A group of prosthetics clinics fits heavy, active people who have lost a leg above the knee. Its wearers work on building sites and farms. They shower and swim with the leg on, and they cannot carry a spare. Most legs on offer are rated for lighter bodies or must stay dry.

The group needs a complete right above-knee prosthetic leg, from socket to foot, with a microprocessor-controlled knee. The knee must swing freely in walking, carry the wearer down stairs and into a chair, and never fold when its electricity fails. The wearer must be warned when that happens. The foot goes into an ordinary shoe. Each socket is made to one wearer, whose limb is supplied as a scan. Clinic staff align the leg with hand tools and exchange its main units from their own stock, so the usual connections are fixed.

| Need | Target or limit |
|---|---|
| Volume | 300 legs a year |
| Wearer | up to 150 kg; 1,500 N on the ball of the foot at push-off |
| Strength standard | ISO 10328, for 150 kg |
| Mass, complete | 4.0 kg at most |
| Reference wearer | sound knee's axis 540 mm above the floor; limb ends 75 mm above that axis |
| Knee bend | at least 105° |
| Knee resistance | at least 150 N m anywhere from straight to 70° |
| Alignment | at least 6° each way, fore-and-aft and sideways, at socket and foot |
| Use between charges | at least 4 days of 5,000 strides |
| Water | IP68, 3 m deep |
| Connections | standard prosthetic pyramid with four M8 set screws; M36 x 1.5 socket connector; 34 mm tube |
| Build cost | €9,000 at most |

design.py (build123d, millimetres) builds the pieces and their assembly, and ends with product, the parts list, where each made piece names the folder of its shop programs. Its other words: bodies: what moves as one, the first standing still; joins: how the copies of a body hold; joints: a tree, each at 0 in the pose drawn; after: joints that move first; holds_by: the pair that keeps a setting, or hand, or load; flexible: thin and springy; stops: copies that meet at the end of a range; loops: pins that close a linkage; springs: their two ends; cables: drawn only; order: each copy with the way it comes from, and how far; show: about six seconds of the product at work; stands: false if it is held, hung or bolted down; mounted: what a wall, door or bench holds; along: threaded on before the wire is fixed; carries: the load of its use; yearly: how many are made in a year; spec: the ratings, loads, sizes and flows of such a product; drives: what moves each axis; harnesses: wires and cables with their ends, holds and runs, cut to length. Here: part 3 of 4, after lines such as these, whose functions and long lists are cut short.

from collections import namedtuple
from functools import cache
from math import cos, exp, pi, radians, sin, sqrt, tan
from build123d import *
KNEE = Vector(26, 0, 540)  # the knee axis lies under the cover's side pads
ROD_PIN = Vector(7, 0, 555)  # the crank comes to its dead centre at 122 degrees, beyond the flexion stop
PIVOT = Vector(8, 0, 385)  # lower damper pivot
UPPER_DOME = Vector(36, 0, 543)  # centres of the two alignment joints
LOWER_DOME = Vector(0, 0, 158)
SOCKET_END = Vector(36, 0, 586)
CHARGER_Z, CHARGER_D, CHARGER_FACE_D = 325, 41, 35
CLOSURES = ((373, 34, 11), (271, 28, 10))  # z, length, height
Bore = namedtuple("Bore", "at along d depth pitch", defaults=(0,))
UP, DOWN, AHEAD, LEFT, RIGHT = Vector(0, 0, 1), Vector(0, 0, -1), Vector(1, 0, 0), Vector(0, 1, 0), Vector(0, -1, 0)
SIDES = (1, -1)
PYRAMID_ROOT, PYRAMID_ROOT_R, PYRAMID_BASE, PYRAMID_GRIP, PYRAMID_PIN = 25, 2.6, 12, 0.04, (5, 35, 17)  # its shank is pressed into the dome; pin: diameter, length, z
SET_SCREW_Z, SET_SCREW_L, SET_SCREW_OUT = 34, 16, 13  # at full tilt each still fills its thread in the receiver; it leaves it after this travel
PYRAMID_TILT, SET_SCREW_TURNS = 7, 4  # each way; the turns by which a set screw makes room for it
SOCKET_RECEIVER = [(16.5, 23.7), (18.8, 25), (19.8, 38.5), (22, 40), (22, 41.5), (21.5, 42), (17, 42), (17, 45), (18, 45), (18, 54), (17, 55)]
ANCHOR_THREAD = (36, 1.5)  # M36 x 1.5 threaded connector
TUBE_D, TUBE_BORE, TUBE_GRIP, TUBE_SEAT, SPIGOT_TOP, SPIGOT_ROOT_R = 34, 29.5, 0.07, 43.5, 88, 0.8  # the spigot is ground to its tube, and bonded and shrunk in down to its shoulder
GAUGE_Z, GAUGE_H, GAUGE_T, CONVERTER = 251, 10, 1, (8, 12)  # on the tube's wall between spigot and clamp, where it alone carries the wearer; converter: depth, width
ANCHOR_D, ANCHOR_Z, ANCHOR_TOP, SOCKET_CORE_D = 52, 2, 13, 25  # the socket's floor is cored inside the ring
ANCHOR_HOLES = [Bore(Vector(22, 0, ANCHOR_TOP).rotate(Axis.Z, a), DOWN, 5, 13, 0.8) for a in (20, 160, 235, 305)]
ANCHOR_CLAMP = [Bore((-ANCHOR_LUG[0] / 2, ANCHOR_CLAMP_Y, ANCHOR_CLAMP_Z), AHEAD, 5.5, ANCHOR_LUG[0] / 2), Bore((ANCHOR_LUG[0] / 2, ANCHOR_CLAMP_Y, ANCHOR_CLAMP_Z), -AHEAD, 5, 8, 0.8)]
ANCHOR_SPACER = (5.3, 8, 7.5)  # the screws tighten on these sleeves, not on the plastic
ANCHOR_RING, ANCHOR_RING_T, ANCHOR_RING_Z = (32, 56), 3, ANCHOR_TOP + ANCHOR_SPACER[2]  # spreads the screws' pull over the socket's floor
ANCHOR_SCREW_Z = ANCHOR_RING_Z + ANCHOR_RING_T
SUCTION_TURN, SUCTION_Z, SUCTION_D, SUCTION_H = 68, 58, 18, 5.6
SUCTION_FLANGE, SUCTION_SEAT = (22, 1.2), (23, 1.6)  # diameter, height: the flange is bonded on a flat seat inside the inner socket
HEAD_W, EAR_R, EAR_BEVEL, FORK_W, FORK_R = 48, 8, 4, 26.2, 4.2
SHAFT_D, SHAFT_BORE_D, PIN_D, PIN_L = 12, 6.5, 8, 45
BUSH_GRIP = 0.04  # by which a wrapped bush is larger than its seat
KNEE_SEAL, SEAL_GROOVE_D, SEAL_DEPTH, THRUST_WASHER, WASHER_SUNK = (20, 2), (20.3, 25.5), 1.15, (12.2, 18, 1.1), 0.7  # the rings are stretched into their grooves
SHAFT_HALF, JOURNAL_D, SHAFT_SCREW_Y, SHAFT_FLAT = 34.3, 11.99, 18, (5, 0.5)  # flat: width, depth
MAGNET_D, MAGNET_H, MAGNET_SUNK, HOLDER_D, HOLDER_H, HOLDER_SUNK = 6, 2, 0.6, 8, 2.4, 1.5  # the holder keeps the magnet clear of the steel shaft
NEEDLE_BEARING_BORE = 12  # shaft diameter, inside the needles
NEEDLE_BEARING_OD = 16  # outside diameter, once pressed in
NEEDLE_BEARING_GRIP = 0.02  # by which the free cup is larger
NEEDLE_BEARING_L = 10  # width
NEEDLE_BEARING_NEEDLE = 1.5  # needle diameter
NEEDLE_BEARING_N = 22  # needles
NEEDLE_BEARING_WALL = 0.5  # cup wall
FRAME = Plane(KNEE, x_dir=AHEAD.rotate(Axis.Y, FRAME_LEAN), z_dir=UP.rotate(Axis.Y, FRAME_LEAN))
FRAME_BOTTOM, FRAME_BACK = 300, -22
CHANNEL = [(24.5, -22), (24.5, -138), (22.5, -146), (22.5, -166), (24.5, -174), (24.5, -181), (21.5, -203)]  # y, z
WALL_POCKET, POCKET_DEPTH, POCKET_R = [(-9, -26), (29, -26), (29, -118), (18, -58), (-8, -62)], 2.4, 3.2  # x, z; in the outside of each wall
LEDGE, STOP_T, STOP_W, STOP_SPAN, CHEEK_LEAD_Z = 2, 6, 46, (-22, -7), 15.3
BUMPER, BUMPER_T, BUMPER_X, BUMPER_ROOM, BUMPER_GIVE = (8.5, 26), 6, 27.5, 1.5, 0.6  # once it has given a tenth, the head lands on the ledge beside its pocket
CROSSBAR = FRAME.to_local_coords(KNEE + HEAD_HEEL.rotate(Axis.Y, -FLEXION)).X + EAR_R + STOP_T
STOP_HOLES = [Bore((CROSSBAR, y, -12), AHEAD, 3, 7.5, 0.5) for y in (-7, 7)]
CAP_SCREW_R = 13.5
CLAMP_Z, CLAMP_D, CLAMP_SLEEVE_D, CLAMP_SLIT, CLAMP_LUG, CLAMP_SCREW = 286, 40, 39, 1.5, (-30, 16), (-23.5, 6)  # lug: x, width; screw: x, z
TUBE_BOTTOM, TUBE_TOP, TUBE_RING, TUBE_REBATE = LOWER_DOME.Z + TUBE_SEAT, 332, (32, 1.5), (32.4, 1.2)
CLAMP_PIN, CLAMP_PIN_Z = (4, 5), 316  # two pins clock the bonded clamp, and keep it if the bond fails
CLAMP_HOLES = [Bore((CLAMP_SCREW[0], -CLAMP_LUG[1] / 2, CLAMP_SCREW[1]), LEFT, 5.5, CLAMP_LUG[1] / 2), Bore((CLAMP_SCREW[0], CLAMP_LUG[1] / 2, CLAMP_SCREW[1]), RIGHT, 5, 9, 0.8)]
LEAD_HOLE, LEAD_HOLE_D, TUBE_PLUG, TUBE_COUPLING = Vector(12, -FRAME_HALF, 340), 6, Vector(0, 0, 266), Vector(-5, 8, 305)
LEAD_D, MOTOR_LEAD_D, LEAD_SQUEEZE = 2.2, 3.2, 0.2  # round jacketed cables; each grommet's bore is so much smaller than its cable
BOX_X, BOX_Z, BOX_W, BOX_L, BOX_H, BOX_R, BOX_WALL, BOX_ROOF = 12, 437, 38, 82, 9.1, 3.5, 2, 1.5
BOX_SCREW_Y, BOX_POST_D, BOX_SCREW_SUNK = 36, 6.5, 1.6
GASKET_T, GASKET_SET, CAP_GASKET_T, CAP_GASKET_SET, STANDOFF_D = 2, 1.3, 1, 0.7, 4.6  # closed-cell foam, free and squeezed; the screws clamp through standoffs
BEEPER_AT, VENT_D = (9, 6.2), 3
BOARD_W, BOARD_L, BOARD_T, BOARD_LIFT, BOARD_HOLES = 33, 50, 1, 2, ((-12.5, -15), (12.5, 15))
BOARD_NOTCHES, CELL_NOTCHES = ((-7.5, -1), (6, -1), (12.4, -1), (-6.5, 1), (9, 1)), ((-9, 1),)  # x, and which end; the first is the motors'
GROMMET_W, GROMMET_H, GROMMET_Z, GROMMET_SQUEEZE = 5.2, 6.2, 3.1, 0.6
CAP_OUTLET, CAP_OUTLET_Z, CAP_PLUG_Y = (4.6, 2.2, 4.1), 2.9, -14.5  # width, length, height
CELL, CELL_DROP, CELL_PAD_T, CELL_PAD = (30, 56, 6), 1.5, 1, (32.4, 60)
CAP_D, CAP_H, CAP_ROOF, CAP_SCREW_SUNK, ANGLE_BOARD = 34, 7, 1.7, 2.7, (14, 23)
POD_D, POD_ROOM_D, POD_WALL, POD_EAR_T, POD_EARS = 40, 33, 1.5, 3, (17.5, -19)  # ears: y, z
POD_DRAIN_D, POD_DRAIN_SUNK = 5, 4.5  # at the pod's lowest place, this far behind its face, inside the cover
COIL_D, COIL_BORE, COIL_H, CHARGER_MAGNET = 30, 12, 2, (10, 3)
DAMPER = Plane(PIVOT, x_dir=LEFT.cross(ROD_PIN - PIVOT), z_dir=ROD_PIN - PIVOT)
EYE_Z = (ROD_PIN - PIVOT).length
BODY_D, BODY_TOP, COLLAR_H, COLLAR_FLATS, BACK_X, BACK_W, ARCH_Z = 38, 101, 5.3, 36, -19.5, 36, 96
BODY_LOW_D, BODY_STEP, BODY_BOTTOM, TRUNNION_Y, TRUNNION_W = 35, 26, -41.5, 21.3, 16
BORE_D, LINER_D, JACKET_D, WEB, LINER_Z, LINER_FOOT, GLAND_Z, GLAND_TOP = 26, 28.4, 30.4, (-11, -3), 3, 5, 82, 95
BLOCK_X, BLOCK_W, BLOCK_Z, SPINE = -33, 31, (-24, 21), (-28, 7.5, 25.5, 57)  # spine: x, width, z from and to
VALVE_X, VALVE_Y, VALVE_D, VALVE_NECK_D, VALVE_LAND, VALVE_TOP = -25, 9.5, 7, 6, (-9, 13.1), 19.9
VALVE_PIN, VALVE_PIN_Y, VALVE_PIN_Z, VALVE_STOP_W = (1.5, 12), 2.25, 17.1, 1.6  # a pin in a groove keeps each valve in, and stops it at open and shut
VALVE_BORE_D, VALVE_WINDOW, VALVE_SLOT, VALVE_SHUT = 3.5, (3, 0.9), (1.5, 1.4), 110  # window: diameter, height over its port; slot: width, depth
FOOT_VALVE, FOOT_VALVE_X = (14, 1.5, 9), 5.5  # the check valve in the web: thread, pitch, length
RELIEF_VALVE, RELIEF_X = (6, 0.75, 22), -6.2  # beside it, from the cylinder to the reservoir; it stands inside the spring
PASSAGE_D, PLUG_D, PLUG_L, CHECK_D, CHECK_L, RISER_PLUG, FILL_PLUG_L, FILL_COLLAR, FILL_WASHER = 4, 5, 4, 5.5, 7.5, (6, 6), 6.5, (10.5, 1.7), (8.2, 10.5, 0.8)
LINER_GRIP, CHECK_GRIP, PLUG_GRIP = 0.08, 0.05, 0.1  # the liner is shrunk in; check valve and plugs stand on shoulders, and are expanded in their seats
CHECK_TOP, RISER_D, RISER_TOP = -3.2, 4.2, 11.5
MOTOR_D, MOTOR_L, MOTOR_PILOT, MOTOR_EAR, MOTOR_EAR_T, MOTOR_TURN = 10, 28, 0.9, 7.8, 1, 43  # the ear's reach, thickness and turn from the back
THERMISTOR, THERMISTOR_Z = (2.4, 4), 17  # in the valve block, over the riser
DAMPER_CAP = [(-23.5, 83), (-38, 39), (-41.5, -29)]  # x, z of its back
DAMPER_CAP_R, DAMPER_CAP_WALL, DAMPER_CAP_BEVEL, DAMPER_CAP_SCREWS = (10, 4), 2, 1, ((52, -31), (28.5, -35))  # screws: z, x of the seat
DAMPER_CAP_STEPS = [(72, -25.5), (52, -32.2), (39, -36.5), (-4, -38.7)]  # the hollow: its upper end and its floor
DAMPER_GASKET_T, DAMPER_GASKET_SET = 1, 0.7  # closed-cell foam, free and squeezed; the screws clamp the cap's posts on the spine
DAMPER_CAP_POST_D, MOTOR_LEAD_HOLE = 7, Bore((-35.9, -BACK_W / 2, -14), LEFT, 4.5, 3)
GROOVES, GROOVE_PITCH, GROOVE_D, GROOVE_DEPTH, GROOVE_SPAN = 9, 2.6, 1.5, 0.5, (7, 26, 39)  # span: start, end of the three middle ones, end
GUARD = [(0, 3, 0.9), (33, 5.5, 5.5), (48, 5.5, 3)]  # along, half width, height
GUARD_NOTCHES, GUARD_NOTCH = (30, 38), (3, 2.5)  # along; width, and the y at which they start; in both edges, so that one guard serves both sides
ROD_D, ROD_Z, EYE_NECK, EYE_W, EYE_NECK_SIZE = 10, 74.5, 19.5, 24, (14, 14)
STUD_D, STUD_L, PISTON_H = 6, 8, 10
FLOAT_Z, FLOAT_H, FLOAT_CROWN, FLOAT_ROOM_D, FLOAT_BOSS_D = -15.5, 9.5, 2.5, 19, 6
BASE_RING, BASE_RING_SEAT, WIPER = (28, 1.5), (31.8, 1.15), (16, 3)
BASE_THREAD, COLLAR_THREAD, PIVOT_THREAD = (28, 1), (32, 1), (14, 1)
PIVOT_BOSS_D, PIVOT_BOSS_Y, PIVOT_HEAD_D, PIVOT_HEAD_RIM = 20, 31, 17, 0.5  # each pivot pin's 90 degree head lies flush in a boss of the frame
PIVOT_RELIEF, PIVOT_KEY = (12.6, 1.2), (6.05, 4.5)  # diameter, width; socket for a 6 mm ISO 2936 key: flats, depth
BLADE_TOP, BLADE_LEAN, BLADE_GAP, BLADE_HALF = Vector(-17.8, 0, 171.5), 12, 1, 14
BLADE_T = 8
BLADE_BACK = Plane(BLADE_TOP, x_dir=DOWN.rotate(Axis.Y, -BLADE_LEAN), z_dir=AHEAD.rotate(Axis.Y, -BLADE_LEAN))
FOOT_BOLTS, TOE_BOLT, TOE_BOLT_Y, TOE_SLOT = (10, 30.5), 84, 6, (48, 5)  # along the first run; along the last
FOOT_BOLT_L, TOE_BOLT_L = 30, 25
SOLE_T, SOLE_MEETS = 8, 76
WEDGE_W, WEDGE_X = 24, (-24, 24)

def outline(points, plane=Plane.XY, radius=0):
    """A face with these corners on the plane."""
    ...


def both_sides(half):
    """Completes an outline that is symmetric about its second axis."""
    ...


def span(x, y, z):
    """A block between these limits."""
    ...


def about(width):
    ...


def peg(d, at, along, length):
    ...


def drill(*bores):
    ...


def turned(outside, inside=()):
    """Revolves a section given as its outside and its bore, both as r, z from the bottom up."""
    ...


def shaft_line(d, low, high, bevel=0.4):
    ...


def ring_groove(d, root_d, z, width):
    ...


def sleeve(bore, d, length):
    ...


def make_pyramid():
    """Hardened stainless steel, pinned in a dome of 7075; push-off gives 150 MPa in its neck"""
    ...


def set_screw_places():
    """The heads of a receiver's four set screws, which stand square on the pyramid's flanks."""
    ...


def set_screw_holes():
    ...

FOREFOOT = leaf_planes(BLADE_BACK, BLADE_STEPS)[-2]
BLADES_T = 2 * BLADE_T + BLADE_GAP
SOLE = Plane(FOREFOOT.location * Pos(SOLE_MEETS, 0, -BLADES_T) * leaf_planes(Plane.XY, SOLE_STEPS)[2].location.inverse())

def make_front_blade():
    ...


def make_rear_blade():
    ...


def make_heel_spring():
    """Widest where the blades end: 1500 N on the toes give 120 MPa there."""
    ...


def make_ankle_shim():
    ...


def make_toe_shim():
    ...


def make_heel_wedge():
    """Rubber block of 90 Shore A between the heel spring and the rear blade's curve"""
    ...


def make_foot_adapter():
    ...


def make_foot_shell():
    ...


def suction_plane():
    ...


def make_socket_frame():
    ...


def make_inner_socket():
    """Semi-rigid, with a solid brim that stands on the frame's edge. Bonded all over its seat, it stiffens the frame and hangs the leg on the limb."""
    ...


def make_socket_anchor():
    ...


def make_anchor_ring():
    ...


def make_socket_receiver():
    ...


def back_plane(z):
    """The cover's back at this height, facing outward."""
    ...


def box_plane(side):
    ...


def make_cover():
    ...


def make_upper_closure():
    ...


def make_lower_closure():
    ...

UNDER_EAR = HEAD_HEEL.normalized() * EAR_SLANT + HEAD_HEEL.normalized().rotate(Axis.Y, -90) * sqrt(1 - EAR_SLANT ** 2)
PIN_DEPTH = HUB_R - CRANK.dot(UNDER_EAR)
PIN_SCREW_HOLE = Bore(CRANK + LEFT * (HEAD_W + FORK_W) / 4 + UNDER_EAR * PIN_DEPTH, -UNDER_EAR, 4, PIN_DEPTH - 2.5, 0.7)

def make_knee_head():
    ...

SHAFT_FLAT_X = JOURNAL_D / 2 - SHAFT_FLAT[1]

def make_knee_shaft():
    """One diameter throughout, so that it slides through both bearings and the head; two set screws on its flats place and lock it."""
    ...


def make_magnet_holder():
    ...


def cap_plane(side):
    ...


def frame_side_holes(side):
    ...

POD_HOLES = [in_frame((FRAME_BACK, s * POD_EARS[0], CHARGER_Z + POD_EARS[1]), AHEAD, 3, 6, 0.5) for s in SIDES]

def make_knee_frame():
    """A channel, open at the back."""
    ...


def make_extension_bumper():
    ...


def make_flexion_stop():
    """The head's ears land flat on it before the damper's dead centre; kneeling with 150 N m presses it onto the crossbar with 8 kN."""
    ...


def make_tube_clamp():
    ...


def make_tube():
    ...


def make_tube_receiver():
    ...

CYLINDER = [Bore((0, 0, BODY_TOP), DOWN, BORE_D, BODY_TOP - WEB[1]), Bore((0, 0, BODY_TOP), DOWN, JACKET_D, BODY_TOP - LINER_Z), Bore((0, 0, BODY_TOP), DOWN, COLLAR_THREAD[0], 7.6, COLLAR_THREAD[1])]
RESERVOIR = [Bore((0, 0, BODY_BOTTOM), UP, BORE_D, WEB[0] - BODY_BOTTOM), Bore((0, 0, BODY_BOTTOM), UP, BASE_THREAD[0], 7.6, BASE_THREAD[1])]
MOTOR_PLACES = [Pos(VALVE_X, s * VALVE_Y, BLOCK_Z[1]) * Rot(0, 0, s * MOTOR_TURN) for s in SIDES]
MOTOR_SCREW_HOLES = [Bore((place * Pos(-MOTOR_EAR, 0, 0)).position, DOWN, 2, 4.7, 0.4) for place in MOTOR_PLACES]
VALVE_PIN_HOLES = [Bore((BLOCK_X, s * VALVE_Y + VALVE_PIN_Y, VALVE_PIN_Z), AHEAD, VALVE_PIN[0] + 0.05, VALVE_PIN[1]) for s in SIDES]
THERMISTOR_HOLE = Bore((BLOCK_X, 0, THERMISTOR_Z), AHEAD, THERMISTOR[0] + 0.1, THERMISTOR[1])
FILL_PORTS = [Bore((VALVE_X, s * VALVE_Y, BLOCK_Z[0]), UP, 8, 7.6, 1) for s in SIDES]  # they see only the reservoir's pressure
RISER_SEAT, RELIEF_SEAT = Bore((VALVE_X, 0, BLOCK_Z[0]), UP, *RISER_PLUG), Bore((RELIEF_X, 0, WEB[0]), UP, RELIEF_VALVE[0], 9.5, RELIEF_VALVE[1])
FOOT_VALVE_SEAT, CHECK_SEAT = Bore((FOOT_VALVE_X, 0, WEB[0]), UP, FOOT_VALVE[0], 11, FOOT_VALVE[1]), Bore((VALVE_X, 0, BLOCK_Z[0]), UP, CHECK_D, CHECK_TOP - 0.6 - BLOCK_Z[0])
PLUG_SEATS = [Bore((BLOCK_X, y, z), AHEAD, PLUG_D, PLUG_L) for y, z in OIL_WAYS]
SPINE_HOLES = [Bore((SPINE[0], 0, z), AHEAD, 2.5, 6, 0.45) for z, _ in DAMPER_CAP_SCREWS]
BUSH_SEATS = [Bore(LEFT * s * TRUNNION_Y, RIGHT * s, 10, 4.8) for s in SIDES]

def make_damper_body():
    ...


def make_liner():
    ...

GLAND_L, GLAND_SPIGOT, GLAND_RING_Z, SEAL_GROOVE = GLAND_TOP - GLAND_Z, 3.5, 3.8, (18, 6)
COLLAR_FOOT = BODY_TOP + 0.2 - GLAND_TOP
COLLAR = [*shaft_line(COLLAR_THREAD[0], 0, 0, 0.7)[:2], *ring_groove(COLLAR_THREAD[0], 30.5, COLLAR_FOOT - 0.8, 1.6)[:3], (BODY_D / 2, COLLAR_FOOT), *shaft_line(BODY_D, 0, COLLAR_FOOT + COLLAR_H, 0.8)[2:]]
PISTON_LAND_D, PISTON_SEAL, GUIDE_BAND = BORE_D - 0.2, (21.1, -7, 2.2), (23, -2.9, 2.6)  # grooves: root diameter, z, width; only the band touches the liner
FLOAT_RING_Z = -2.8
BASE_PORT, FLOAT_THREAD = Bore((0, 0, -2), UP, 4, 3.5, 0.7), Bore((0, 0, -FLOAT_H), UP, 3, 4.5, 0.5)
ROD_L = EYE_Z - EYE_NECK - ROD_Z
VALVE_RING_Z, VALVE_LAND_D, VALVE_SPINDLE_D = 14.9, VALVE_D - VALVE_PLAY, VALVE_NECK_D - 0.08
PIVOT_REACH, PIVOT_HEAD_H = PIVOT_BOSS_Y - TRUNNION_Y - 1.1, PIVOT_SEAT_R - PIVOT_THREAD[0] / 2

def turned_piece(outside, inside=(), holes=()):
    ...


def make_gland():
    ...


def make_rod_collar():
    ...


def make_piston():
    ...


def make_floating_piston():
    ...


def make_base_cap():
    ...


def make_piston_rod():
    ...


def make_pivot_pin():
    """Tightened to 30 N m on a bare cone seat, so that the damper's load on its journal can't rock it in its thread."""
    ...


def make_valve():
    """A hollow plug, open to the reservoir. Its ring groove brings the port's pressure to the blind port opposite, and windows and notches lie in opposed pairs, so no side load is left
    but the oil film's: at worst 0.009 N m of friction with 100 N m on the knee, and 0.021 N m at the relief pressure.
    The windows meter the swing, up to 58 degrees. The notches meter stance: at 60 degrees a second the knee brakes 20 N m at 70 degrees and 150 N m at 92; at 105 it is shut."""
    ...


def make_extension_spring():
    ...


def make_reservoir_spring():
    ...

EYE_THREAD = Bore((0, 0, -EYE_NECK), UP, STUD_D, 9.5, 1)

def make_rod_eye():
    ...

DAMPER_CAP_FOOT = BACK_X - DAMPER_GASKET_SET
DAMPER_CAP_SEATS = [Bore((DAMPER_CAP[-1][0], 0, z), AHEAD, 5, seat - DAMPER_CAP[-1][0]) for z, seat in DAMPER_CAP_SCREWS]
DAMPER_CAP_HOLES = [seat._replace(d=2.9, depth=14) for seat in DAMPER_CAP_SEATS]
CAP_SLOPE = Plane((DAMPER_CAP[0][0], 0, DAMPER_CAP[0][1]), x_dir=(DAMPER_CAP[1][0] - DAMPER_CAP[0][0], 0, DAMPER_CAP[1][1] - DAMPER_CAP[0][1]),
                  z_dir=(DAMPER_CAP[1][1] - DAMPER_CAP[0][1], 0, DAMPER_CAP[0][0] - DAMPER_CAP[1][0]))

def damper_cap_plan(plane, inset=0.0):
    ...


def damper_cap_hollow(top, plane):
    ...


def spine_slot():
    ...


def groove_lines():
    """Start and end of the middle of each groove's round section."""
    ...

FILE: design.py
def make_damper_cap():
    with BuildPart() as part:
        extrude(outline([(DAMPER_CAP_FOOT, DAMPER_CAP[0][1]), *DAMPER_CAP, (DAMPER_CAP_FOOT, DAMPER_CAP[-1][1])], Plane.XZ), BACK_W / 2, both=True)
        chamfer(part.edges().filter_by(Axis.Y, reverse=True).filter_by(Axis.X, reverse=True).filter_by(Axis.Z, reverse=True), DAMPER_CAP_BEVEL)
        extrude(damper_cap_plan(Plane.YZ), -50, mode=Mode.INTERSECT)
        for top, floor in DAMPER_CAP_STEPS:
            extrude(damper_cap_hollow(top, Plane.YZ), floor, mode=Mode.SUBTRACT)
        for z, seat in DAMPER_CAP_SCREWS:
            add(peg(DAMPER_CAP_POST_D, (SPINE[0], 0, z), -AHEAD, SPINE[0] - seat + 1.5))
        drill(*DAMPER_CAP_SEATS, *DAMPER_CAP_HOLES)
        extrude(spine_slot(), SPINE[0], mode=Mode.SUBTRACT)
        for a, b in groove_lines():
            with BuildSketch(Plane((a + b) / 2, x_dir=CAP_SLOPE.x_dir, z_dir=CAP_SLOPE.x_dir.cross(CAP_SLOPE.z_dir)), mode=Mode.PRIVATE) as groove:
                SlotCenterToCenter((b - a).length, GROOVE_D)
                split(bisect_by=Plane.ZX)
            revolve(groove.sketch.face(), Axis(a, b - a), mode=Mode.SUBTRACT)
        drill(MOTOR_LEAD_HOLE)
    return part.part


def make_damper_gasket():
    with BuildPart() as part:
        extrude(damper_cap_plan(Plane.XY), DAMPER_GASKET_T)
        extrude(damper_cap_hollow(DAMPER_CAP_STEPS[0][0], Plane.XY), DAMPER_GASKET_T, mode=Mode.SUBTRACT)
    return part.part


def make_side_guard():
    with BuildPart() as part:
        loft([outline(both_sides([(half, 0), (half - high / 3, high)]), Plane.YZ.offset(x)) for x, half, high in GUARD], ruled=True)
        add([Pos(x, 0) * span(about(GUARD_NOTCH[0]), (s * GUARD_NOTCH[1], s * 8), (0, 8)) for x in GUARD_NOTCHES for s in SIDES], mode=Mode.SUBTRACT)
    return part.part


# ======== Housings and boards
def box_rim(hole_d):
    with BuildSketch(mode=Mode.PRIVATE) as rim:
        RectangleRounded(BOX_W, BOX_L, BOX_R)
        RectangleRounded(BOX_W - 2 * BOX_WALL, BOX_L - 2 * BOX_WALL, BOX_R - BOX_WALL, mode=Mode.SUBTRACT)
        with GridLocations(1, 2 * BOX_SCREW_Y + 1, 1, 2):
            SlotCenterToCenter(1, BOX_POST_D - 1, rotation=90)
        with GridLocations(1, 2 * BOX_SCREW_Y, 1, 2):
            Circle(BOX_POST_D / 2)
            Circle(hole_d / 2, mode=Mode.SUBTRACT)
    return rim.sketch


def grommet_place(x, end):
    return Pos(x, end * (BOX_L - BOX_WALL) / 2, 0)


def housing(notches, vents=()):
    with BuildPart() as part:
        with BuildSketch(Plane.XY.offset(BOX_H - BOX_ROOF)):
            RectangleRounded(BOX_W, BOX_L, BOX_R)
        extrude(amount=BOX_ROOF)
        extrude(box_rim(2.9), BOX_H - BOX_ROOF)
        chamfer(part.edges().group_by(Axis.Z)[-1], 1.2)
        for s in SIDES:
            drill(Bore((0, s * BOX_SCREW_Y, BOX_H), DOWN, 4.9, BOX_SCREW_SUNK))
            add(Pos(0, s * BOX_SCREW_Y, -GASKET_SET) * sleeve(2.9, STANDOFF_D, GASKET_SET))
        add([grommet_place(*notch) * span(about(GROMMET_W - GROMMET_SQUEEZE), about(BOX_WALL + 0.2), (0, GROMMET_H - GROMMET_SQUEEZE)) for notch in notches], mode=Mode.SUBTRACT)
        drill(*(Bore((*at, BOX_H), DOWN, VENT_D, BOX_ROOF) for at in vents))
    return part.part


def make_board_housing():
    return housing(BOARD_NOTCHES, [BEEPER_AT])


def make_cell_housing():
    return housing(CELL_NOTCHES)


def make_housing_gasket():
    with BuildPart() as part:
        extrude(box_rim(STANDOFF_D), GASKET_T)
    return part.part


def make_cell_pad():
    with BuildPart() as part:
        with BuildSketch():
            RectangleRounded(*CELL_PAD, POCKET_R)
        extrude(amount=CELL_PAD_T)
    return part.part


def bearing_cap(sensor):
    with BuildPart() as part:
        turned([(CAP_D / 2, CAP_GASKET_SET), *shaft_line(CAP_D, 0, CAP_H, 1)[2:]])
        for s in SIDES:
            add(peg(STANDOFF_D, (s * CAP_SCREW_R, 0, 0), UP, CAP_GASKET_SET))
            drill(Bore((s * CAP_SCREW_R, 0, CAP_H), DOWN, 2.9, CAP_H), Bore((s * CAP_SCREW_R, 0, CAP_H), DOWN, 5, CAP_SCREW_SUNK))
            add(span((s * CAP_SCREW_R, s * CAP_D), about(5), (CAP_H - CAP_SCREW_SUNK, CAP_H)), mode=Mode.SUBTRACT)
        if sensor:
            wide, _, high = CAP_OUTLET
            add([span(about(ANGLE_BOARD[0] + 0.6), about(ANGLE_BOARD[1] + 0.6), (0, CAP_H - CAP_ROOF)), span(about(7), (CAP_PLUG_Y, 0), (0, CAP_H - CAP_ROOF - 0.5)),
                 span(about(wide), (-CAP_D, 0), (0, CAP_GASKET_SET + high))], mode=Mode.SUBTRACT)
    return part.part


def make_cap_gasket():
    with BuildPart() as part:
        add(sleeve(SHAFT_D + 1, CAP_D, CAP_GASKET_T))
        drill(*(Bore((s * CAP_SCREW_R, 0, 0), UP, STANDOFF_D, CAP_GASKET_T) for s in SIDES))
    return part.part


def make_bearing_cap():
    return bearing_cap(False)


def make_sensor_cap():
    return bearing_cap(True)


POD_FACE = Plane(Pos(-FRAME_BACK, 0, -CHARGER_Z) * back_plane(CHARGER_Z).location)
POD_LEAD = Bore(Vector(-7, -POD_D / 2 - 1, 2), LEFT, 2.5, 7)
POD_DRAIN = Bore(POD_FACE.offset(-POD_DRAIN_SUNK).origin, POD_FACE.y_dir, POD_DRAIN_D, POD_D / 2 + 1)

def make_charging_pod():
    with BuildPart() as part:
        r = CHARGER_FACE_D / 2
        section = [(0, 0), (r - 0.6, 0), (r, -0.7), (r + 0.6, 0), (POD_D / 2 - 0.6, 0), (POD_D / 2, -0.6), (POD_D / 2, -30), (POD_ROOM_D / 2, -30), (POD_ROOM_D / 2, -POD_WALL), (0, -POD_WALL)]
        revolve(POD_FACE.location * outline(section, Plane.XZ), Axis(POD_FACE.origin, POD_FACE.z_dir))
        split(bisect_by=Plane.YZ, keep=Keep.BOTTOM)
        with BuildSketch(Plane.YZ):
            for s in SIDES:
                SlotCenterPoint((s * (POD_EARS[0] - 2), POD_EARS[1] + 2.4), (s * POD_EARS[0], POD_EARS[1]), 8)
        extrude(amount=-POD_EAR_T)
        drill(POD_LEAD, POD_DRAIN, *(Bore((0, s * POD_EARS[0], POD_EARS[1]), -AHEAD, 3.4, POD_EAR_T) for s in SIDES))
    return part.part


def make_main_board():
    with BuildPart() as part:
        add(span(about(BOARD_W), about(BOARD_L), (0, BOARD_T)))
        drill(*(Bore((*at, 0), UP, 2.2, BOARD_T) for at in BOARD_HOLES))
    return part.part


def make_angle_board():
    with BuildPart() as part:
        add(span(about(ANGLE_BOARD[0]), about(ANGLE_BOARD[1]), (0, BOARD_T)))
    return part.part


# ======== Bought parts
def hex_socket(z, flats, depth):
    extrude(Plane.XY.offset(z).location * Face(Wire.make_polygon([Vector(flats / sqrt(3), 0).rotate(Axis.Z, a) for a in range(0, 360, 60)])), -depth, mode=Mode.SUBTRACT)


def cap_screw(d, length, head_d, key):
    with BuildPart() as part:
        turned([*shaft_line(d, -length, 0, 0.12 * d)[:2], (d / 2, 0), (head_d / 2, 0), *shaft_line(head_d, 0, d, 0.08 * d)[2:]])
        hex_socket(d, key, 0.55 * d)
    return part.part


def button_screw(d, length, head_d, key):
    with BuildPart() as part:
        turned([*shaft_line(d, -length, 0, 0.11 * d)[:2], (d / 2, 0), (head_d / 2, 0), (head_d / 2, 0.08 * d), (0.45 * head_d, 0.22 * d), (0.6 * key, 0.55 * d)])
        hex_socket(0.55 * d, key, 0.35 * d)
    return part.part


def set_screw(d, length, key):
    with BuildPart() as part:
        turned(shaft_line(d, -length, 0, 0.6))
        hex_socket(0, key, 0.39 * length)
    return part.part


def dowel(d, length):
    """Ground to m6."""
    return turned_piece(shaft_line(d + 0.01, 0, length, d / 10))


def make_foot_bolt():
    with BuildPart() as part:
        with BuildSketch():
            RegularPolygon(6.5, 6, major_radius=False)
        extrude(amount=5.3)
        add(Solid.make_cone(13, 6.4, 5.3), mode=Mode.INTERSECT)
        turned([*shaft_line(8, -FOOT_BOLT_L, 0, 0.6)[:2], (4, 0)])
    return part.part


def o_ring(bore, cord):
    with BuildPart() as part:
        Torus((bore + cord) / 2, cord / 2)
    return part.part


def make_needle_bearing_cup():
    with BuildPart() as cup:
        Cylinder((NEEDLE_BEARING_OD + NEEDLE_BEARING_GRIP) / 2, NEEDLE_BEARING_L)
        fillet(cup.edges().filter_by(GeomType.CIRCLE), 0.8 * NEEDLE_BEARING_WALL)  # drawn and rolled over
        Cylinder(NEEDLE_BEARING_OD / 2 - NEEDLE_BEARING_WALL, NEEDLE_BEARING_L - 2 * NEEDLE_BEARING_WALL, mode=Mode.SUBTRACT)
        Cylinder(NEEDLE_BEARING_BORE / 2 + 0.2 * NEEDLE_BEARING_NEEDLE, NEEDLE_BEARING_L, mode=Mode.SUBTRACT)  # the lips keep the cage in
    return Pos(0, 0, NEEDLE_BEARING_L / 2) * cup.part


def make_needle_bearing_needles():
    middle, room = (NEEDLE_BEARING_BORE + NEEDLE_BEARING_NEEDLE) / 2, NEEDLE_BEARING_L - 2 * NEEDLE_BEARING_WALL
    with BuildPart() as needles:
        Cylinder(middle + 0.25 * NEEDLE_BEARING_NEEDLE, room - 0.2)  # the cage
        Cylinder(middle - 0.2 * NEEDLE_BEARING_NEEDLE, room, mode=Mode.SUBTRACT)
        with PolarLocations(middle, NEEDLE_BEARING_N):
            Cylinder(NEEDLE_BEARING_NEEDLE / 2 - 0.01, room - 0.4 * NEEDLE_BEARING_NEEDLE - 0.6)
    return Pos(0, 0, NEEDLE_BEARING_L / 2) * needles.part


def make_rod_seal():
    return turned_piece([(8.7, 0), (8.9, 0.3), (8.8, 2), (9.3, 4.1), (8.5, 5), (7.8, 5), (7, 2.8)], [(5.3, 0), (5.1, 0.3), (5.2, 2), (4.7, 4.1), (5.5, 5), (6.2, 5)])


def make_rod_wiper():
    d, high = WIPER
    return turned_piece(shaft_line(d + 0.1, 0, high, 0.3), [(5.6, 0), (4.8, high - 0.2), (4.8, high)])


def groove_ring(root_d, z, width, d):
    """A seal or band in its groove on the piston."""
    return Pos(0, 0, z - width / 2 + 0.05) * sleeve(root_d, d, width - 0.1)


def make_guide_band():
    with BuildPart() as part:
        add(groove_ring(*GUIDE_BAND, BORE_D - 0.04))
        add(span((0, BORE_D), about(1.5), (-PISTON_H, 0)), mode=Mode.SUBTRACT)
    return part.part


def flanged_bush(length):
    return turned_piece([(4.8, -length), (5 + BUSH_GRIP / 2, 0.6 - length), (5 + BUSH_GRIP / 2, 0), (7.5, 0), (7.5, 1)], [(4.01, -length), (4.01, 0.4), (4.6, 1)])


def make_check_valve():
    return turned_piece([*shaft_line(CHECK_D + CHECK_GRIP, 0, CHECK_L - 0.6, 0.25), (CHECK_D / 2 - 0.25, CHECK_L)], holes=[Bore((0, 0, 0), UP, 3.3, 2.5), Bore((0, 0, CHECK_L), DOWN, 3.8, 1.5)])


def make_foot_valve():
    d, _, length = FOOT_VALVE
    return turned_piece(shaft_line(d, 0, length, 0.8), holes=[Bore((0, 0, 0), UP, 7, 3), Bore((0, 0, length), DOWN, 10, 1.5)])


def make_relief_valve():
    d, pitch, length = RELIEF_VALVE
    web = WEB[1] - WEB[0]
    with BuildPart() as part:
        turned([*shaft_line(d, 0, web, 0.5), *shaft_line(d - 1, web, length)[2:]])
        hex_socket(0, 2.5, 2.5)
        drill(Bore((0, 0, length), DOWN, 2.5, 2))
    return part.part


def make_fill_plug():
    d, high = FILL_COLLAR
    with BuildPart() as part:
        turned([*shaft_line(8, -FILL_PLUG_L, 0, 0.6)[:2], (4, 0), (d / 2, 0), *shaft_line(d, 0, high)[2:]])
        hex_socket(high, 4, 3.5)
    return part.part


def make_load_sensor():
    deep, wide = CONVERTER
    with BuildPart() as part:
        add(sleeve(TUBE_BORE - 2 * GAUGE_T, TUBE_BORE, GAUGE_H))
        add(span((TUBE_BORE / 2 - deep, TUBE_BORE / 2), about(wide), (0, GAUGE_H / 2)))
        add(peg(TUBE_BORE - 0.04, (0, 0, 0), UP, GAUGE_H), mode=Mode.INTERSECT)
    return part.part


def make_tube_plug():
    return turned_piece(shaft_line(TUBE_BORE + 1, -3, 3, 1), holes=[Bore((0, 0, -3), UP, LEAD_D - LEAD_SQUEEZE, 6)])


def make_motor():
    with BuildPart() as part:
        turned([*shaft_line(VALVE_NECK_D - 0.03, -MOTOR_PILOT, 0, 0.3)[:2], (VALVE_NECK_D / 2 - 0.015, 0), (MOTOR_D / 2, 0), *ring_groove(MOTOR_D, MOTOR_D - 0.4, 12, 0.4), *shaft_line(MOTOR_D, 0, MOTOR_L)[2:]])
        with BuildSketch():
            SlotCenterPoint((-MOTOR_D / 2, 0), (-MOTOR_EAR, 0), 4.4)
        extrude(amount=MOTOR_EAR_T)
        drill(Bore((0, 0, -MOTOR_PILOT), UP, 3.05, MOTOR_PILOT + 6), Bore((-MOTOR_EAR, 0, 0), UP, 2.2, MOTOR_EAR_T))
    return part.part


def make_motor_shaft():
    tip = VALVE_TOP - VALVE_SLOT[1] + 0.2 - BLOCK_Z[1]
    with BuildPart() as part:
        add(peg(3, (0, 0, tip), UP, 5.95 - tip))
        half, root = VALVE_SLOT[0] / 2 - 0.005, tip + VALVE_SLOT[1] + 0.4
        extrude(outline(both_sides([(half - 0.3, tip), (half, tip + 0.3), (half, root), (2, root), (2, 6)]), Plane.YZ), 2, both=True, mode=Mode.INTERSECT)
    return part.part


def slide_in_grommet(cable_d):
    with BuildPart() as part:
        add(span(about(GROMMET_W), about(BOX_WALL), (0, GROMMET_H)))
        add([span(about(GROMMET_W + 0.8), (s * BOX_WALL / 2, s * (BOX_WALL / 2 + 0.6)), (0, GROMMET_H + 0.6)) for s in SIDES])
        drill(Bore((0, -3, GROMMET_Z), LEFT, cable_d - LEAD_SQUEEZE, 6))
    return part.part


def make_cap_grommet():
    return turned_piece([(2.35, -2), (2.35, 0), (3, 0), (3, 1.5)], holes=[Bore((0, 0, -2), UP, MOTOR_LEAD_D - LEAD_SQUEEZE, 4)])


def make_outlet_grommet():
    wide, long, high = CAP_OUTLET
    with BuildPart() as part:
        add(span(about(wide + GROMMET_SQUEEZE), (-long, 0), (CAP_GASKET_SET, CAP_GASKET_SET + high + GROMMET_SQUEEZE / 2)))
        drill(Bore((0, 0, CAP_OUTLET_Z), RIGHT, LEAD_D - LEAD_SQUEEZE, long))
    return part.part


def make_cell():
    with BuildPart() as part:
        add(span(about(CELL[0]), about(CELL[1]), (0, CELL[2])))
        fillet(part.edges().filter_by(Axis.Y), 1.5)
    return part.part


def make_suction_valve():
    r, (d, t) = SUCTION_D / 2, SUCTION_FLANGE
    return turned_piece([(r, -SUCTION_H - t), (d / 2, -SUCTION_H - t / 3), (d / 2, -SUCTION_H), (r, -SUCTION_H), (r, -0.6), (6, -0.2), (6, -1.2), (5, -1.2), (5, 0)])


# ======== Assembly
LYING = Plane((0, 480, 96), x_dir=(-1, 0, 0), z_dir=(0, -1, 0)).location
IN_SOCKET, IN_FRAME, IN_DAMPER = LYING * Pos(SOCKET_END), LYING * FRAME.location, LYING * DAMPER.location
ON_BLADE, ON_FOREFOOT, IN_POD = LYING * BLADE_BACK.location, LYING * FOREFOOT.location, LYING * Pos(FRAME_BACK, 0, CHARGER_Z)
ON_WALL, ON_CAP = {s: LYING * box_plane(s).location for s in SIDES}, {s: LYING * cap_plane(s).location for s in SIDES}
OVER = Rot(180, 0, 0)
GROMMETS = [(s, notch) for s, notches in ((-1, BOARD_NOTCHES), (1, CELL_NOTCHES)) for notch in notches]


def facing(at, way):
    return Plane(Vector(at), z_dir=way).location


def spot(at, place=LYING):
    return list((place * Pos(Vector(at))).position)


def way(along, place=LYING):
    return list((place * Pos(Vector(along))).position - place.position)


if __name__ == "__main__":
    assembly = Compound(children=[
        IN_SOCKET * make_socket_frame(),  # Socket frame-1
        IN_SOCKET * make_inner_socket(),  # Inner socket-1
        IN_SOCKET * suction_plane().location * make_suction_valve(),  # Suction valve-1
        IN_SOCKET * make_socket_anchor(),  # Socket anchor-1
        *[IN_SOCKET * Pos(hole.at) * sleeve(*ANCHOR_SPACER) for hole in ANCHOR_HOLES],  # Anchor spacer
        IN_SOCKET * Pos(0, 0, ANCHOR_RING_Z) * make_anchor_ring(),  # Anchor ring-1
        *[IN_SOCKET * Pos(hole.at.X, hole.at.Y, ANCHOR_SCREW_Z) * button_screw(5, 20, 9.5, 3) for hole in ANCHOR_HOLES],  # Anchor screw
        IN_SOCKET * facing(ANCHOR_CLAMP[0].at, -AHEAD) * cap_screw(5, 14, 8.5, 4),  # Anchor clamp screw-1
        LYING * Pos(UPPER_DOME) * make_socket_receiver(),  # Socket receiver-1
        *[LYING * Pos(UPPER_DOME) * place * set_screw(8, SET_SCREW_L, 4) for place in set_screw_places()],  # Upper set screw
        LYING * Pos(KNEE) * make_knee_head(),  # Knee head-1
        *[LYING * Pos(centre) * make_pyramid() for centre in (UPPER_DOME, LOWER_DOME)],  # Pyramid
        *[LYING * facing(centre + (-PYRAMID_PIN[1] / 2, 0, PYRAMID_PIN[2]), AHEAD) * dowel(*PYRAMID_PIN[:2]) for centre in (UPPER_DOME, LOWER_DOME)],  # Pyramid pin
        LYING * Plane(KNEE, x_dir=UNDER_EAR, z_dir=RIGHT).location * make_knee_shaft(),  # Knee shaft-1
        *[LYING * facing(KNEE + LEFT * s * SHAFT_SCREW_Y + UNDER_EAR * (SHAFT_FLAT_X + 8), UNDER_EAR) * set_screw(5, 8, 2.5) for s in SIDES],  # Shaft screw
        LYING * facing(KNEE + RIGHT * (SHAFT_HALF - HOLDER_SUNK), RIGHT) * make_magnet_holder(),  # Magnet holder-1
        LYING * facing(KNEE + RIGHT * (SHAFT_HALF - HOLDER_SUNK + HOLDER_H - MAGNET_SUNK), RIGHT) * turned_piece(shaft_line(MAGNET_D, 0, MAGNET_H, 0.2)),  # Angle magnet-1
        LYING * facing(ROD_PIN + LEFT * PIN_L / 2, RIGHT) * turned_piece(shaft_line(PIN_D, 0, PIN_L, 0.8)),  # Rod pin-1
        LYING * facing(KNEE + PIN_SCREW_HOLE.at + UNDER_EAR * (PIN_D / 2 + 6 - PIN_DEPTH), UNDER_EAR) * set_screw(4, 6, 2),  # Rod pin screw-1
        *[LYING * facing(KNEE + LEFT * s * (HEAD_W / 2 - WASHER_SUNK), LEFT * s) * sleeve(*THRUST_WASHER) for s in SIDES],  # Thrust washer
        *[LYING * facing(KNEE + LEFT * s * (HEAD_W / 2 - SEAL_DEPTH + CHANNEL[0][0]) / 2, LEFT * s) * o_ring(*KNEE_SEAL) for s in SIDES],  # Knee seal
        IN_FRAME * make_knee_frame(),  # Knee frame-1
        *[ON_CAP[s] * Pos(0, 0, -NEEDLE_BEARING_L - 0.25) * make_needle_bearing_cup() for s in SIDES],  # Needle bearing cup
        *[ON_CAP[s] * Pos(0, 0, -NEEDLE_BEARING_L - 0.25) * make_needle_bearing_needles() for s in SIDES],  # Needle bearing needles
        IN_FRAME * Pos(BUMPER_X, 0, LEDGE + BUMPER_GIVE - BUMPER_T) * make_extension_bumper(),  # Extension bumper-1
        IN_FRAME * Plane.YZ.offset(CROSSBAR - STOP_T).location * make_flexion_stop(),  # Flexion stop-1
        *[IN_FRAME * facing(Vector(hole.at) - AHEAD * STOP_T, -AHEAD) * button_screw(3, 12, 5.7, 2) for hole in STOP_HOLES],  # Stop screw
        *[ON_CAP[s] * make_cap_gasket() for s in SIDES],  # Cap gasket
        ON_CAP[1] * make_bearing_cap(),  # Bearing cap-1
        ON_CAP[-1] * make_sensor_cap(),  # Sensor cap-1
        ON_CAP[-1] * Pos(0, 0, CAP_H - CAP_ROOF) * Rot(0, 180, 0) * make_angle_board(),  # Angle board-1
        ON_CAP[-1] * Pos(0, CAP_PLUG_Y, 0) * make_outlet_grommet(),  # Outlet grommet-1
        *[ON_CAP[s] * Pos(t * CAP_SCREW_R, 0, CAP_H - CAP_SCREW_SUNK) * cap_screw(2.5, 10, 4.5, 2) for s in SIDES for t in SIDES],  # Bearing cap screw
        *[LYING * facing(PIVOT + LEFT * s * PIVOT_BOSS_Y, LEFT * s) * make_pivot_pin() for s in SIDES],  # Pivot pin
        IN_DAMPER * make_damper_body(),  # Damper body-1
        *[IN_DAMPER * facing(seat.at, -seat.along) * flanged_bush(4.5) for seat in BUSH_SEATS],  # Pivot bush
        IN_DAMPER * Pos(0, 0, LINER_Z) * make_liner(),  # Liner-1
        IN_DAMPER * Pos(0, 0, GLAND_Z) * make_gland(),  # Gland-1
        IN_DAMPER * Pos(0, 0, GLAND_Z + GLAND_RING_Z) * o_ring(27, 2),  # Gland ring-1
        IN_DAMPER * Pos(0, 0, GLAND_Z - GLAND_SPIGOT) * sleeve(ROD_D, 12 + BUSH_GRIP, 10),  # Rod bush-1
        IN_DAMPER * Pos(0, 0, GLAND_TOP) * OVER * make_rod_seal(),  # Rod seal-1
        IN_DAMPER * Pos(0, 0, GLAND_TOP) * make_rod_collar(),  # Rod collar-1
        IN_DAMPER * Pos(0, 0, GLAND_TOP + COLLAR[-1][1] - WIPER[1]) * make_rod_wiper(),  # Rod wiper-1
        IN_DAMPER * Pos(0, 0, ROD_Z) * make_piston(),  # Piston-1
        IN_DAMPER * Pos(0, 0, ROD_Z) * groove_ring(*PISTON_SEAL, BORE_D + 0.5),  # Piston seal-1
        IN_DAMPER * Pos(0, 0, ROD_Z) * make_guide_band(),  # Guide band-1
        IN_DAMPER * Pos(0, 0, FLOAT_Z + FLOAT_RING_Z) * o_ring(22.5, 2),  # Piston ring-1
        IN_DAMPER * Pos(0, 0, ROD_Z + ROD_L / 2) * make_piston_rod(),  # Piston rod-1
        IN_DAMPER * Pos(0, 0, EYE_Z) * make_rod_eye(),  # Rod eye-1
        *[LYING * facing(ROD_PIN + LEFT * s * EYE_W / 2, LEFT * s) * flanged_bush(11) for s in SIDES],  # Eye bush
        IN_DAMPER * Pos(0, 0, WEB[1]) * make_extension_spring(),  # Extension spring-1
        IN_DAMPER * Pos(0, 0, FLOAT_Z) * make_floating_piston(),  # Floating piston-1
        IN_DAMPER * Pos(0, 0, BODY_BOTTOM) * make_reservoir_spring(),  # Reservoir spring-1
        IN_DAMPER * Pos(0, 0, BODY_BOTTOM) * make_base_cap(),  # Base cap-1
        IN_DAMPER * Pos(0, 0, BODY_BOTTOM + BASE_RING_SEAT[1] / 2) * o_ring(*BASE_RING),  # Base ring-1
        IN_DAMPER * Pos(0, 0, BODY_BOTTOM) * facing(BASE_PORT.at, DOWN) * button_screw(4, 5, 7.6, 2.5),  # Port screw-1
        IN_DAMPER * Pos(FOOT_VALVE_X, 0, WEB[1] - FOOT_VALVE[2]) * make_foot_valve(),  # Web check valve-1
        IN_DAMPER * Pos(RELIEF_SEAT.at) * make_relief_valve(),  # Relief valve-1
        IN_DAMPER * Pos(VALVE_X, 0, CHECK_TOP - CHECK_L) * make_check_valve(),  # Check valve-1
        *[IN_DAMPER * Pos(VALVE_X, s * VALVE_Y, 0) * make_valve() for s in SIDES],  # Valve
        *[IN_DAMPER * Pos(VALVE_X, s * VALVE_Y, VALVE_RING_Z) * o_ring(4.2, 1) for s in SIDES],  # Valve ring
        *[IN_DAMPER * facing(hole.at, AHEAD) * dowel(*VALVE_PIN) for hole in VALVE_PIN_HOLES],  # Valve stop pin
        *[IN_DAMPER * facing(port.at, DOWN) * sleeve(*FILL_WASHER) for port in FILL_PORTS],  # Fill plug washer
        *[IN_DAMPER * facing(port.at, DOWN) * Pos(0, 0, FILL_WASHER[2]) * make_fill_plug() for port in FILL_PORTS],  # Fill plug
        IN_DAMPER * Pos(RISER_SEAT.at) * turned_piece(shaft_line(RISER_PLUG[0] + CHECK_GRIP, 0, RISER_PLUG[1], 0.3)),  # Riser plug-1
        IN_DAMPER * facing(THERMISTOR_HOLE.at, AHEAD) * turned_piece(shaft_line(THERMISTOR[0], 0, THERMISTOR[1])),  # Oil thermistor-1
        *[IN_DAMPER * facing(seat.at, AHEAD) * turned_piece(shaft_line(PLUG_D + PLUG_GRIP, 0, PLUG_L, 0.3)) for seat in PLUG_SEATS],  # Expander plug
        *[IN_DAMPER * place * make_motor() for place in MOTOR_PLACES],  # Valve motor
        *[IN_DAMPER * Pos(hole.at + UP * MOTOR_EAR_T) * cap_screw(2, 5, 3.8, 1.5) for hole in MOTOR_SCREW_HOLES],  # Motor screw
        *[IN_DAMPER * Pos(VALVE_X, s * VALVE_Y, BLOCK_Z[1]) * make_motor_shaft() for s in SIDES],  # Valve motor shaft
        IN_DAMPER * Plane.YZ.offset(BACK_X - DAMPER_GASKET_T).location * make_damper_gasket(),  # Damper gasket-1
        IN_DAMPER * make_damper_cap(),  # Damper cap-1
        IN_DAMPER * facing((DAMPER_CAP_SCREWS[0][1], 0, DAMPER_CAP_SCREWS[0][0]), -AHEAD) * cap_screw(2.5, 8, 4.5, 2),  # Upper cap screw-1
        IN_DAMPER * facing((DAMPER_CAP_SCREWS[1][1], 0, DAMPER_CAP_SCREWS[1][0]), -AHEAD) * cap_screw(2.5, 12, 4.5, 2),  # Lower cap screw-1
        IN_DAMPER * facing(MOTOR_LEAD_HOLE.at, RIGHT) * make_cap_grommet(),  # Cap grommet-1
        *[IN_DAMPER * Plane((-23, s * BACK_W / 2, 72), x_dir=(-1, 0, -6), z_dir=LEFT * s).location * make_side_guard() for s in SIDES],  # Side guard
        ON_WALL[-1] * Pos(0, 0, BOARD_LIFT) * make_main_board(),  # Main board-1
        *[ON_WALL[-1] * Pos(*at, BOARD_LIFT + BOARD_T) * cap_screw(2, 4, 3.8, 1.5) for at in BOARD_HOLES],  # Board screw
        ON_WALL[1] * Pos(0, -CELL_DROP, -POCKET_DEPTH) * make_cell_pad(),  # Cell pad-1
        ON_WALL[1] * Pos(0, -CELL_DROP, CELL_PAD_T - POCKET_DEPTH) * make_cell(),  # Cell-1
        LYING * facing(LEAD_HOLE + LEFT * 2.2, LEFT) * sleeve(4, LEAD_HOLE_D, 6.5),  # Lead bush-1
        *[ON_WALL[s] * make_housing_gasket() for s in SIDES],  # Housing gasket
        ON_WALL[-1] * Pos(0, 0, GASKET_SET) * grommet_place(*BOARD_NOTCHES[0]) * slide_in_grommet(MOTOR_LEAD_D),  # Motor grommet-1
        *[ON_WALL[s] * Pos(0, 0, GASKET_SET) * grommet_place(*notch) * slide_in_grommet(LEAD_D) for s, notch in GROMMETS[1:]],  # Grommet
        ON_WALL[1] * Pos(0, 0, GASKET_SET) * make_cell_housing(),  # Cell housing-1
        ON_WALL[-1] * Pos(0, 0, GASKET_SET) * make_board_housing(),  # Board housing-1
        ON_WALL[-1] * Pos(*BEEPER_AT, GASKET_SET + BOX_H) * turned_piece([(4, 0), (4, 0.3)]),  # Sound vent-1
        *[ON_WALL[s] * Pos(0, t * BOX_SCREW_Y, GASKET_SET + BOX_H - BOX_SCREW_SUNK) * button_screw(2.5, 12, 4.7, 1.5) for s in SIDES for t in SIDES],  # Housing screw
        IN_POD * make_charging_pod(),  # Charging pod-1
        IN_POD * POD_FACE.offset(-POD_WALL - COIL_H).location * sleeve(COIL_BORE, COIL_D, COIL_H),  # Charging coil-1
        IN_POD * POD_FACE.offset(-POD_WALL - CHARGER_MAGNET[1]).location * turned_piece(shaft_line(CHARGER_MAGNET[0], 0, CHARGER_MAGNET[1], 0.2)),  # Charger magnet-1
        *[IN_POD * facing((-POD_EAR_T, s * POD_EARS[0], POD_EARS[1]), -AHEAD) * button_screw(3, 8, 5.7, 2) for s in SIDES],  # Pod screw
        LYING * Pos(0, 0, CLAMP_Z) * make_tube_clamp(),  # Tube clamp-1
        *[LYING * facing((0, s * (TUBE_D / 2 + 0.3), CLAMP_PIN_Z), LEFT * s) * dowel(*CLAMP_PIN) for s in SIDES],  # Clamp pin
        LYING * Pos(0, 0, CLAMP_Z) * facing(CLAMP_HOLES[0].at, RIGHT) * cap_screw(5, 16, 8.5, 4),  # Tube clamp screw-1
        LYING * make_cover(),  # Cover-1
        LYING * back_plane(CLOSURES[0][0]).location * make_upper_closure(),  # Upper closure-1
        LYING * back_plane(CLOSURES[1][0]).location * make_lower_closure(),  # Lower closure-1
        LYING * Pos(0, 0, TUBE_BOTTOM) * make_tube(),  # Tube-1
        LYING * Pos(TUBE_PLUG) * make_tube_plug(),  # Tube grommet-1
        LYING * Pos(0, 0, TUBE_BOTTOM + TUBE_REBATE[1] / 2) * o_ring(*TUBE_RING),  # Tube ring-1
        LYING * Pos(LOWER_DOME) * make_tube_receiver(),  # Tube receiver-1
        LYING * Pos(0, 0, GAUGE_Z) * make_load_sensor(),  # Load sensor-1
        *[LYING * Pos(LOWER_DOME) * place * set_screw(8, SET_SCREW_L, 4) for place in set_screw_places()],  # Lower set screw
        LYING * Pos(LOWER_DOME) * make_foot_adapter(),  # Foot adapter-1
        ON_BLADE * make_front_blade(),  # Front blade-1
        ON_BLADE * make_rear_blade(),  # Rear blade-1
        ON_BLADE * Pos(0, 0, -BLADE_T - BLADE_GAP) * make_ankle_shim(),  # Ankle shim-1
        *[ON_BLADE * Pos(s, 0, -BLADES_T) * OVER * sleeve(8.4, 16, 1.6) for s in FOOT_BOLTS],  # Foot washer
        *[ON_BLADE * Pos(s, 0, -BLADES_T - 1.6) * OVER * make_foot_bolt() for s in FOOT_BOLTS],  # Foot bolt

        ON_FOREFOOT * Pos(0, 0, -BLADE_T - BLADE_GAP) * make_toe_shim(),  # Toe shim-1
        LYING * SOLE.location * make_heel_spring(),  # Heel spring-1
        *[ON_FOREFOOT * Pos(TOE_BOLT, s * TOE_BOLT_Y, -BLADES_T - SOLE_T) * OVER * button_screw(6, TOE_BOLT_L, 10.5, 4) for s in SIDES],  # Midfoot bolt
        LYING * Plane.XZ.offset(-WEDGE_W / 2).location * make_heel_wedge(),  # Heel wedge-1
        LYING * make_foot_shell(),  # Foot shell-1
    ])


def copies(names):
    """'Pin, Screw*2' stands for Pin-1, Screw-1 and Screw-2; 'Screw-2' for itself."""
    listed = []
    for name, _, count in (entry.strip().partition("*") for entry in names.split(",")):
        listed += [name] if name[-1].isdigit() or name[0] == "@" else [f"{name}-{k + 1}" for k in range(int(count or 1))]
    return listed


def made(material, finish, *names, **more):
    return {name: {"folder": name.lower().replace(" ", "_"), "material": material, "finish": finish, **more} for name in names}


def thread(d, pitch, low, high, male=True):
    return {"male": male, "d": d, "pitch": pitch, "from": [0, 0, low], "to": [0, 0, high]}


def tapped(*bores):
    return [{"male": False, "d": d, "pitch": pitch, "from": list(Vector(at)), "to": list(Vector(at) + along * depth)} for at, along, d, depth, pitch in bores if pitch]


def screw(name, grade="A4", **more):
    return {"bought": f"{name} {grade}", "material": "stainless steel", "finish": BRIGHT, **more}


def pin(d, length, grams):
    return {"bought": f"hardened dowel pin {d:g} m6 x {length:g}, martensitic stainless steel C1, ISO 8734", "material": "stainless steel", "finish": BRIGHT, "grams": grams}


def rubber(name, **more):
    return {"bought": name, "material": "rubber NBR", "finish": "black rubber", **more}


def put(names, along=None, travel=0, place=LYING, **more):
    return {"put": copies(names), **({"from": way(along, place), "travel": travel} if along else {}), **more}


def group(name, *steps):
    return {"group": name, "steps": list(steps)}


def joined(how, to, names):
    return [[copy, copies(to)[0], how] for copy in copies(names)]


def lead(on, at, out, row, place=LYING):
    return {"on": on, "by": "lead", "at": spot(at, place), "out": way(out, place), "row": way(row, place), "pitch": 0.8}


def main_socket(ref):
    return {"board": "Main board-1", "ref": ref, "after": HOUSINGS_OPEN, "fitted_in_place": True}  # the crimped wires pass the grommets before the housing goes on


def grommet(number):
    """Number 0 is the motors'."""
    side, notch = GROMMETS[number]
    return {"by": f"Grommet-{number}" if number else "Motor grommet-1", "at": spot((0, 0, GASKET_SET + GROMMET_Z), ON_WALL[side] * grommet_place(*notch)), "along": way(UP), "after": HOUSINGS_OPEN}


def tape(at, along):
    return {"by": "tape", "on": "Knee frame-1", "at": spot(at), "along": way(along), "after": HOUSINGS_OPEN}


def coupling(out, mates):
    """The sealed plug pair between tube and knee; it lies in the tube with enough cable to part it under the clamp."""
    return {"on": "Tube-1", "by": "M5 4", "at": spot(TUBE_COUPLING), "out": way(out), "mates": mates, "fitted_in_place": True}


def cable(cores, start, end, d=LEAD_D, mm2=0.05):
    return {"kind": f"{len(cores)}x{mm2} flex PUR cable", "d": d, "from": start, "to": end, "cores": [[net, str(k + 1), str(k + 1), colour, amps] for k, (net, colour, amps) in enumerate(cores)]}


def tails(end, *cores):
    """From the end of the motor cable's jacket to a unit in the damper."""
    nets = [MOTOR_CORES[k - 1][0] for k in cores]
    return [[net, f"jacket.{k}", f"{end}.{nets.index(net) + 1}", f"AWG32 PTFE {colour}", amps] for k in cores for net, colour, amps in [MOTOR_CORES[k - 1]]]


def bent(angle):
    """The knee at an angle, and the floating piston where the oil that the rod displaces puts it."""
    pivot = KNEE + (PIVOT - KNEE).rotate(Axis.Y, angle)
    return {"knee": angle, "reservoir": round((EYE_Z - (ROD_PIN - pivot).length) * (ROD_D / BORE_D) ** 2, 2)}


def alignment(end, on, moves, centre, piece):
    """A pyramid tilts on its dome once its four set screws are backed off. In use it is never turned, and each pair is run in unequally, which locks it at that tilt"""
    screws, back = copies(f"{end} set screw*4"), -360 * SET_SCREW_TURNS
    tilt = {"name": f"{end.lower()} pyramid", "type": "ball", "on": on, "moves": moves, "at": spot(centre), "axis": way(UP), "holds_by": [screws[0], *copies(piece)],
            "range": [-PYRAMID_TILT, PYRAMID_TILT], "after": {copy.lower(): back for copy in screws}}
    return [tilt, *({"name": copy.lower(), "type": "screw", "on": on, "moves": copy.lower(), "at": spot(centre + place.position), "axis": way(-Plane(place).z_dir),
                     "pitch": 1.25, "range": [-360 * SET_SCREW_OUT / 1.25, 0], "comes_out": True} for copy, place in zip(screws, set_screw_places()))]


HOUSINGS_OPEN = "Grommet-5"  # the step at which all cables are taped to the frame and plugged into the main board
SENSOR_CORES = [("+3V3", "red", 0.01), ("GND", "black", 0.01), ("SDA", "blue", 0.001), ("SCL", "yellow", 0.001)]
MOTOR_CORES = [("EXT_A", "orange", 0.3), ("EXT_B", "brown", 0.3), ("ENC_V", "red", 0.01), ("GND", "black", 0.01), ("EXT_ENC_A", "white", 0.001), ("EXT_ENC_B", "green", 0.001),
               ("FLEX_A", "yellow", 0.3), ("FLEX_B", "blue", 0.3), ("OIL_NTC", "violet", 0.001), ("GND", "black", 0.01), ("FLEX_ENC_A", "grey", 0.001), ("FLEX_ENC_B", "pink", 0.001),
               ("FLEX_A", "yellow", 0.3), ("FLEX_B", "blue", 0.3)]  # the flexion valve still shuts when one core breaks
ALLOY, HARD_STEEL = "aluminium 7075-T6", "stainless steel 420"
BRIGHT, BLACK, DARK_GREY = "stainless steel", "#1e1e1e paint", "#3c3c3d plastic"
BEHIND_BLADE, UNDER_FOREFOOT = -BLADE_BACK.z_dir, -FOREFOOT.z_dir
VALVES = {"flexion valve": 1, "extension valve": 2}
BALL_OF_FOOT, HIP = Vector(135, 0, 8), Vector(40, 0, 960)  # the line of the wearer's weight at push-off
OIL_BAR = 180  # the relief valve opens here: the knee brakes 180 N m or more up to 75 degrees, 140 at 90 and 100 at 100, and its bearings stay under their static rating

product = {
    "name": "Above-knee prosthetic leg with microprocessor-controlled hydraulic knee",
    "yearly": 300,
    "pieces": {
        **made("PA12", "#1b1b1c plastic", "Socket frame"),
        **made("PA12", "#f2f2f2 plastic", "Inner socket"),
        **made(ALLOY, BRIGHT, "Socket anchor", threads=[thread(*ANCHOR_THREAD, ANCHOR_Z, ANCHOR_TOP, False), *tapped(*ANCHOR_HOLES, *ANCHOR_CLAMP)]),
        **made(HARD_STEEL, BRIGHT, "Socket receiver", threads=[thread(*ANCHOR_THREAD, SOCKET_RECEIVER[-4][1], SOCKET_RECEIVER[-1][1]), *tapped(*set_screw_holes())]),
        **made(ALLOY, BRIGHT, "Knee head", "Foot adapter", "Anchor ring"),
        **made(ALLOY, BRIGHT, "Rod eye", threads=tapped(EYE_THREAD)),
        **made(HARD_STEEL, BRIGHT, "Pyramid", "Tube receiver", "Valve", "Liner"),
        **made("bearing steel 100Cr6", "steel", "Knee shaft"),
        **made(HARD_STEEL, "#2a2a2b paint", "Front blade", "Rear blade"),
        **made(HARD_STEEL, BRIGHT, "Pivot pin", threads=[thread(*PIVOT_THREAD, -PIVOT_REACH, -PIVOT_HEAD_H - PIVOT_RELIEF[1])]),
        **made(HARD_STEEL, BRIGHT, "Piston rod", threads=[thread(STUD_D, 1, s * (ROD_L / 2 + 1.6), s * (ROD_L / 2 + STUD_L)) for s in SIDES]),
        **made(ALLOY, BLACK, "Knee frame", threads=tapped(*frame_side_holes(1), *frame_side_holes(-1), *STOP_HOLES, *POD_HOLES)),
        **made(ALLOY, "gold", "Damper body", threads=tapped(*CYLINDER, *RESERVOIR, *MOTOR_SCREW_HOLES, *FILL_PORTS, FOOT_VALVE_SEAT, RELIEF_SEAT, *SPINE_HOLES)),
        **made(ALLOY, "#b9b48a paint", "Damper cap"),
        **made(ALLOY, BLACK, "Rod collar", threads=[thread(*COLLAR_THREAD, 0, COLLAR_FOOT - 1.6)]),
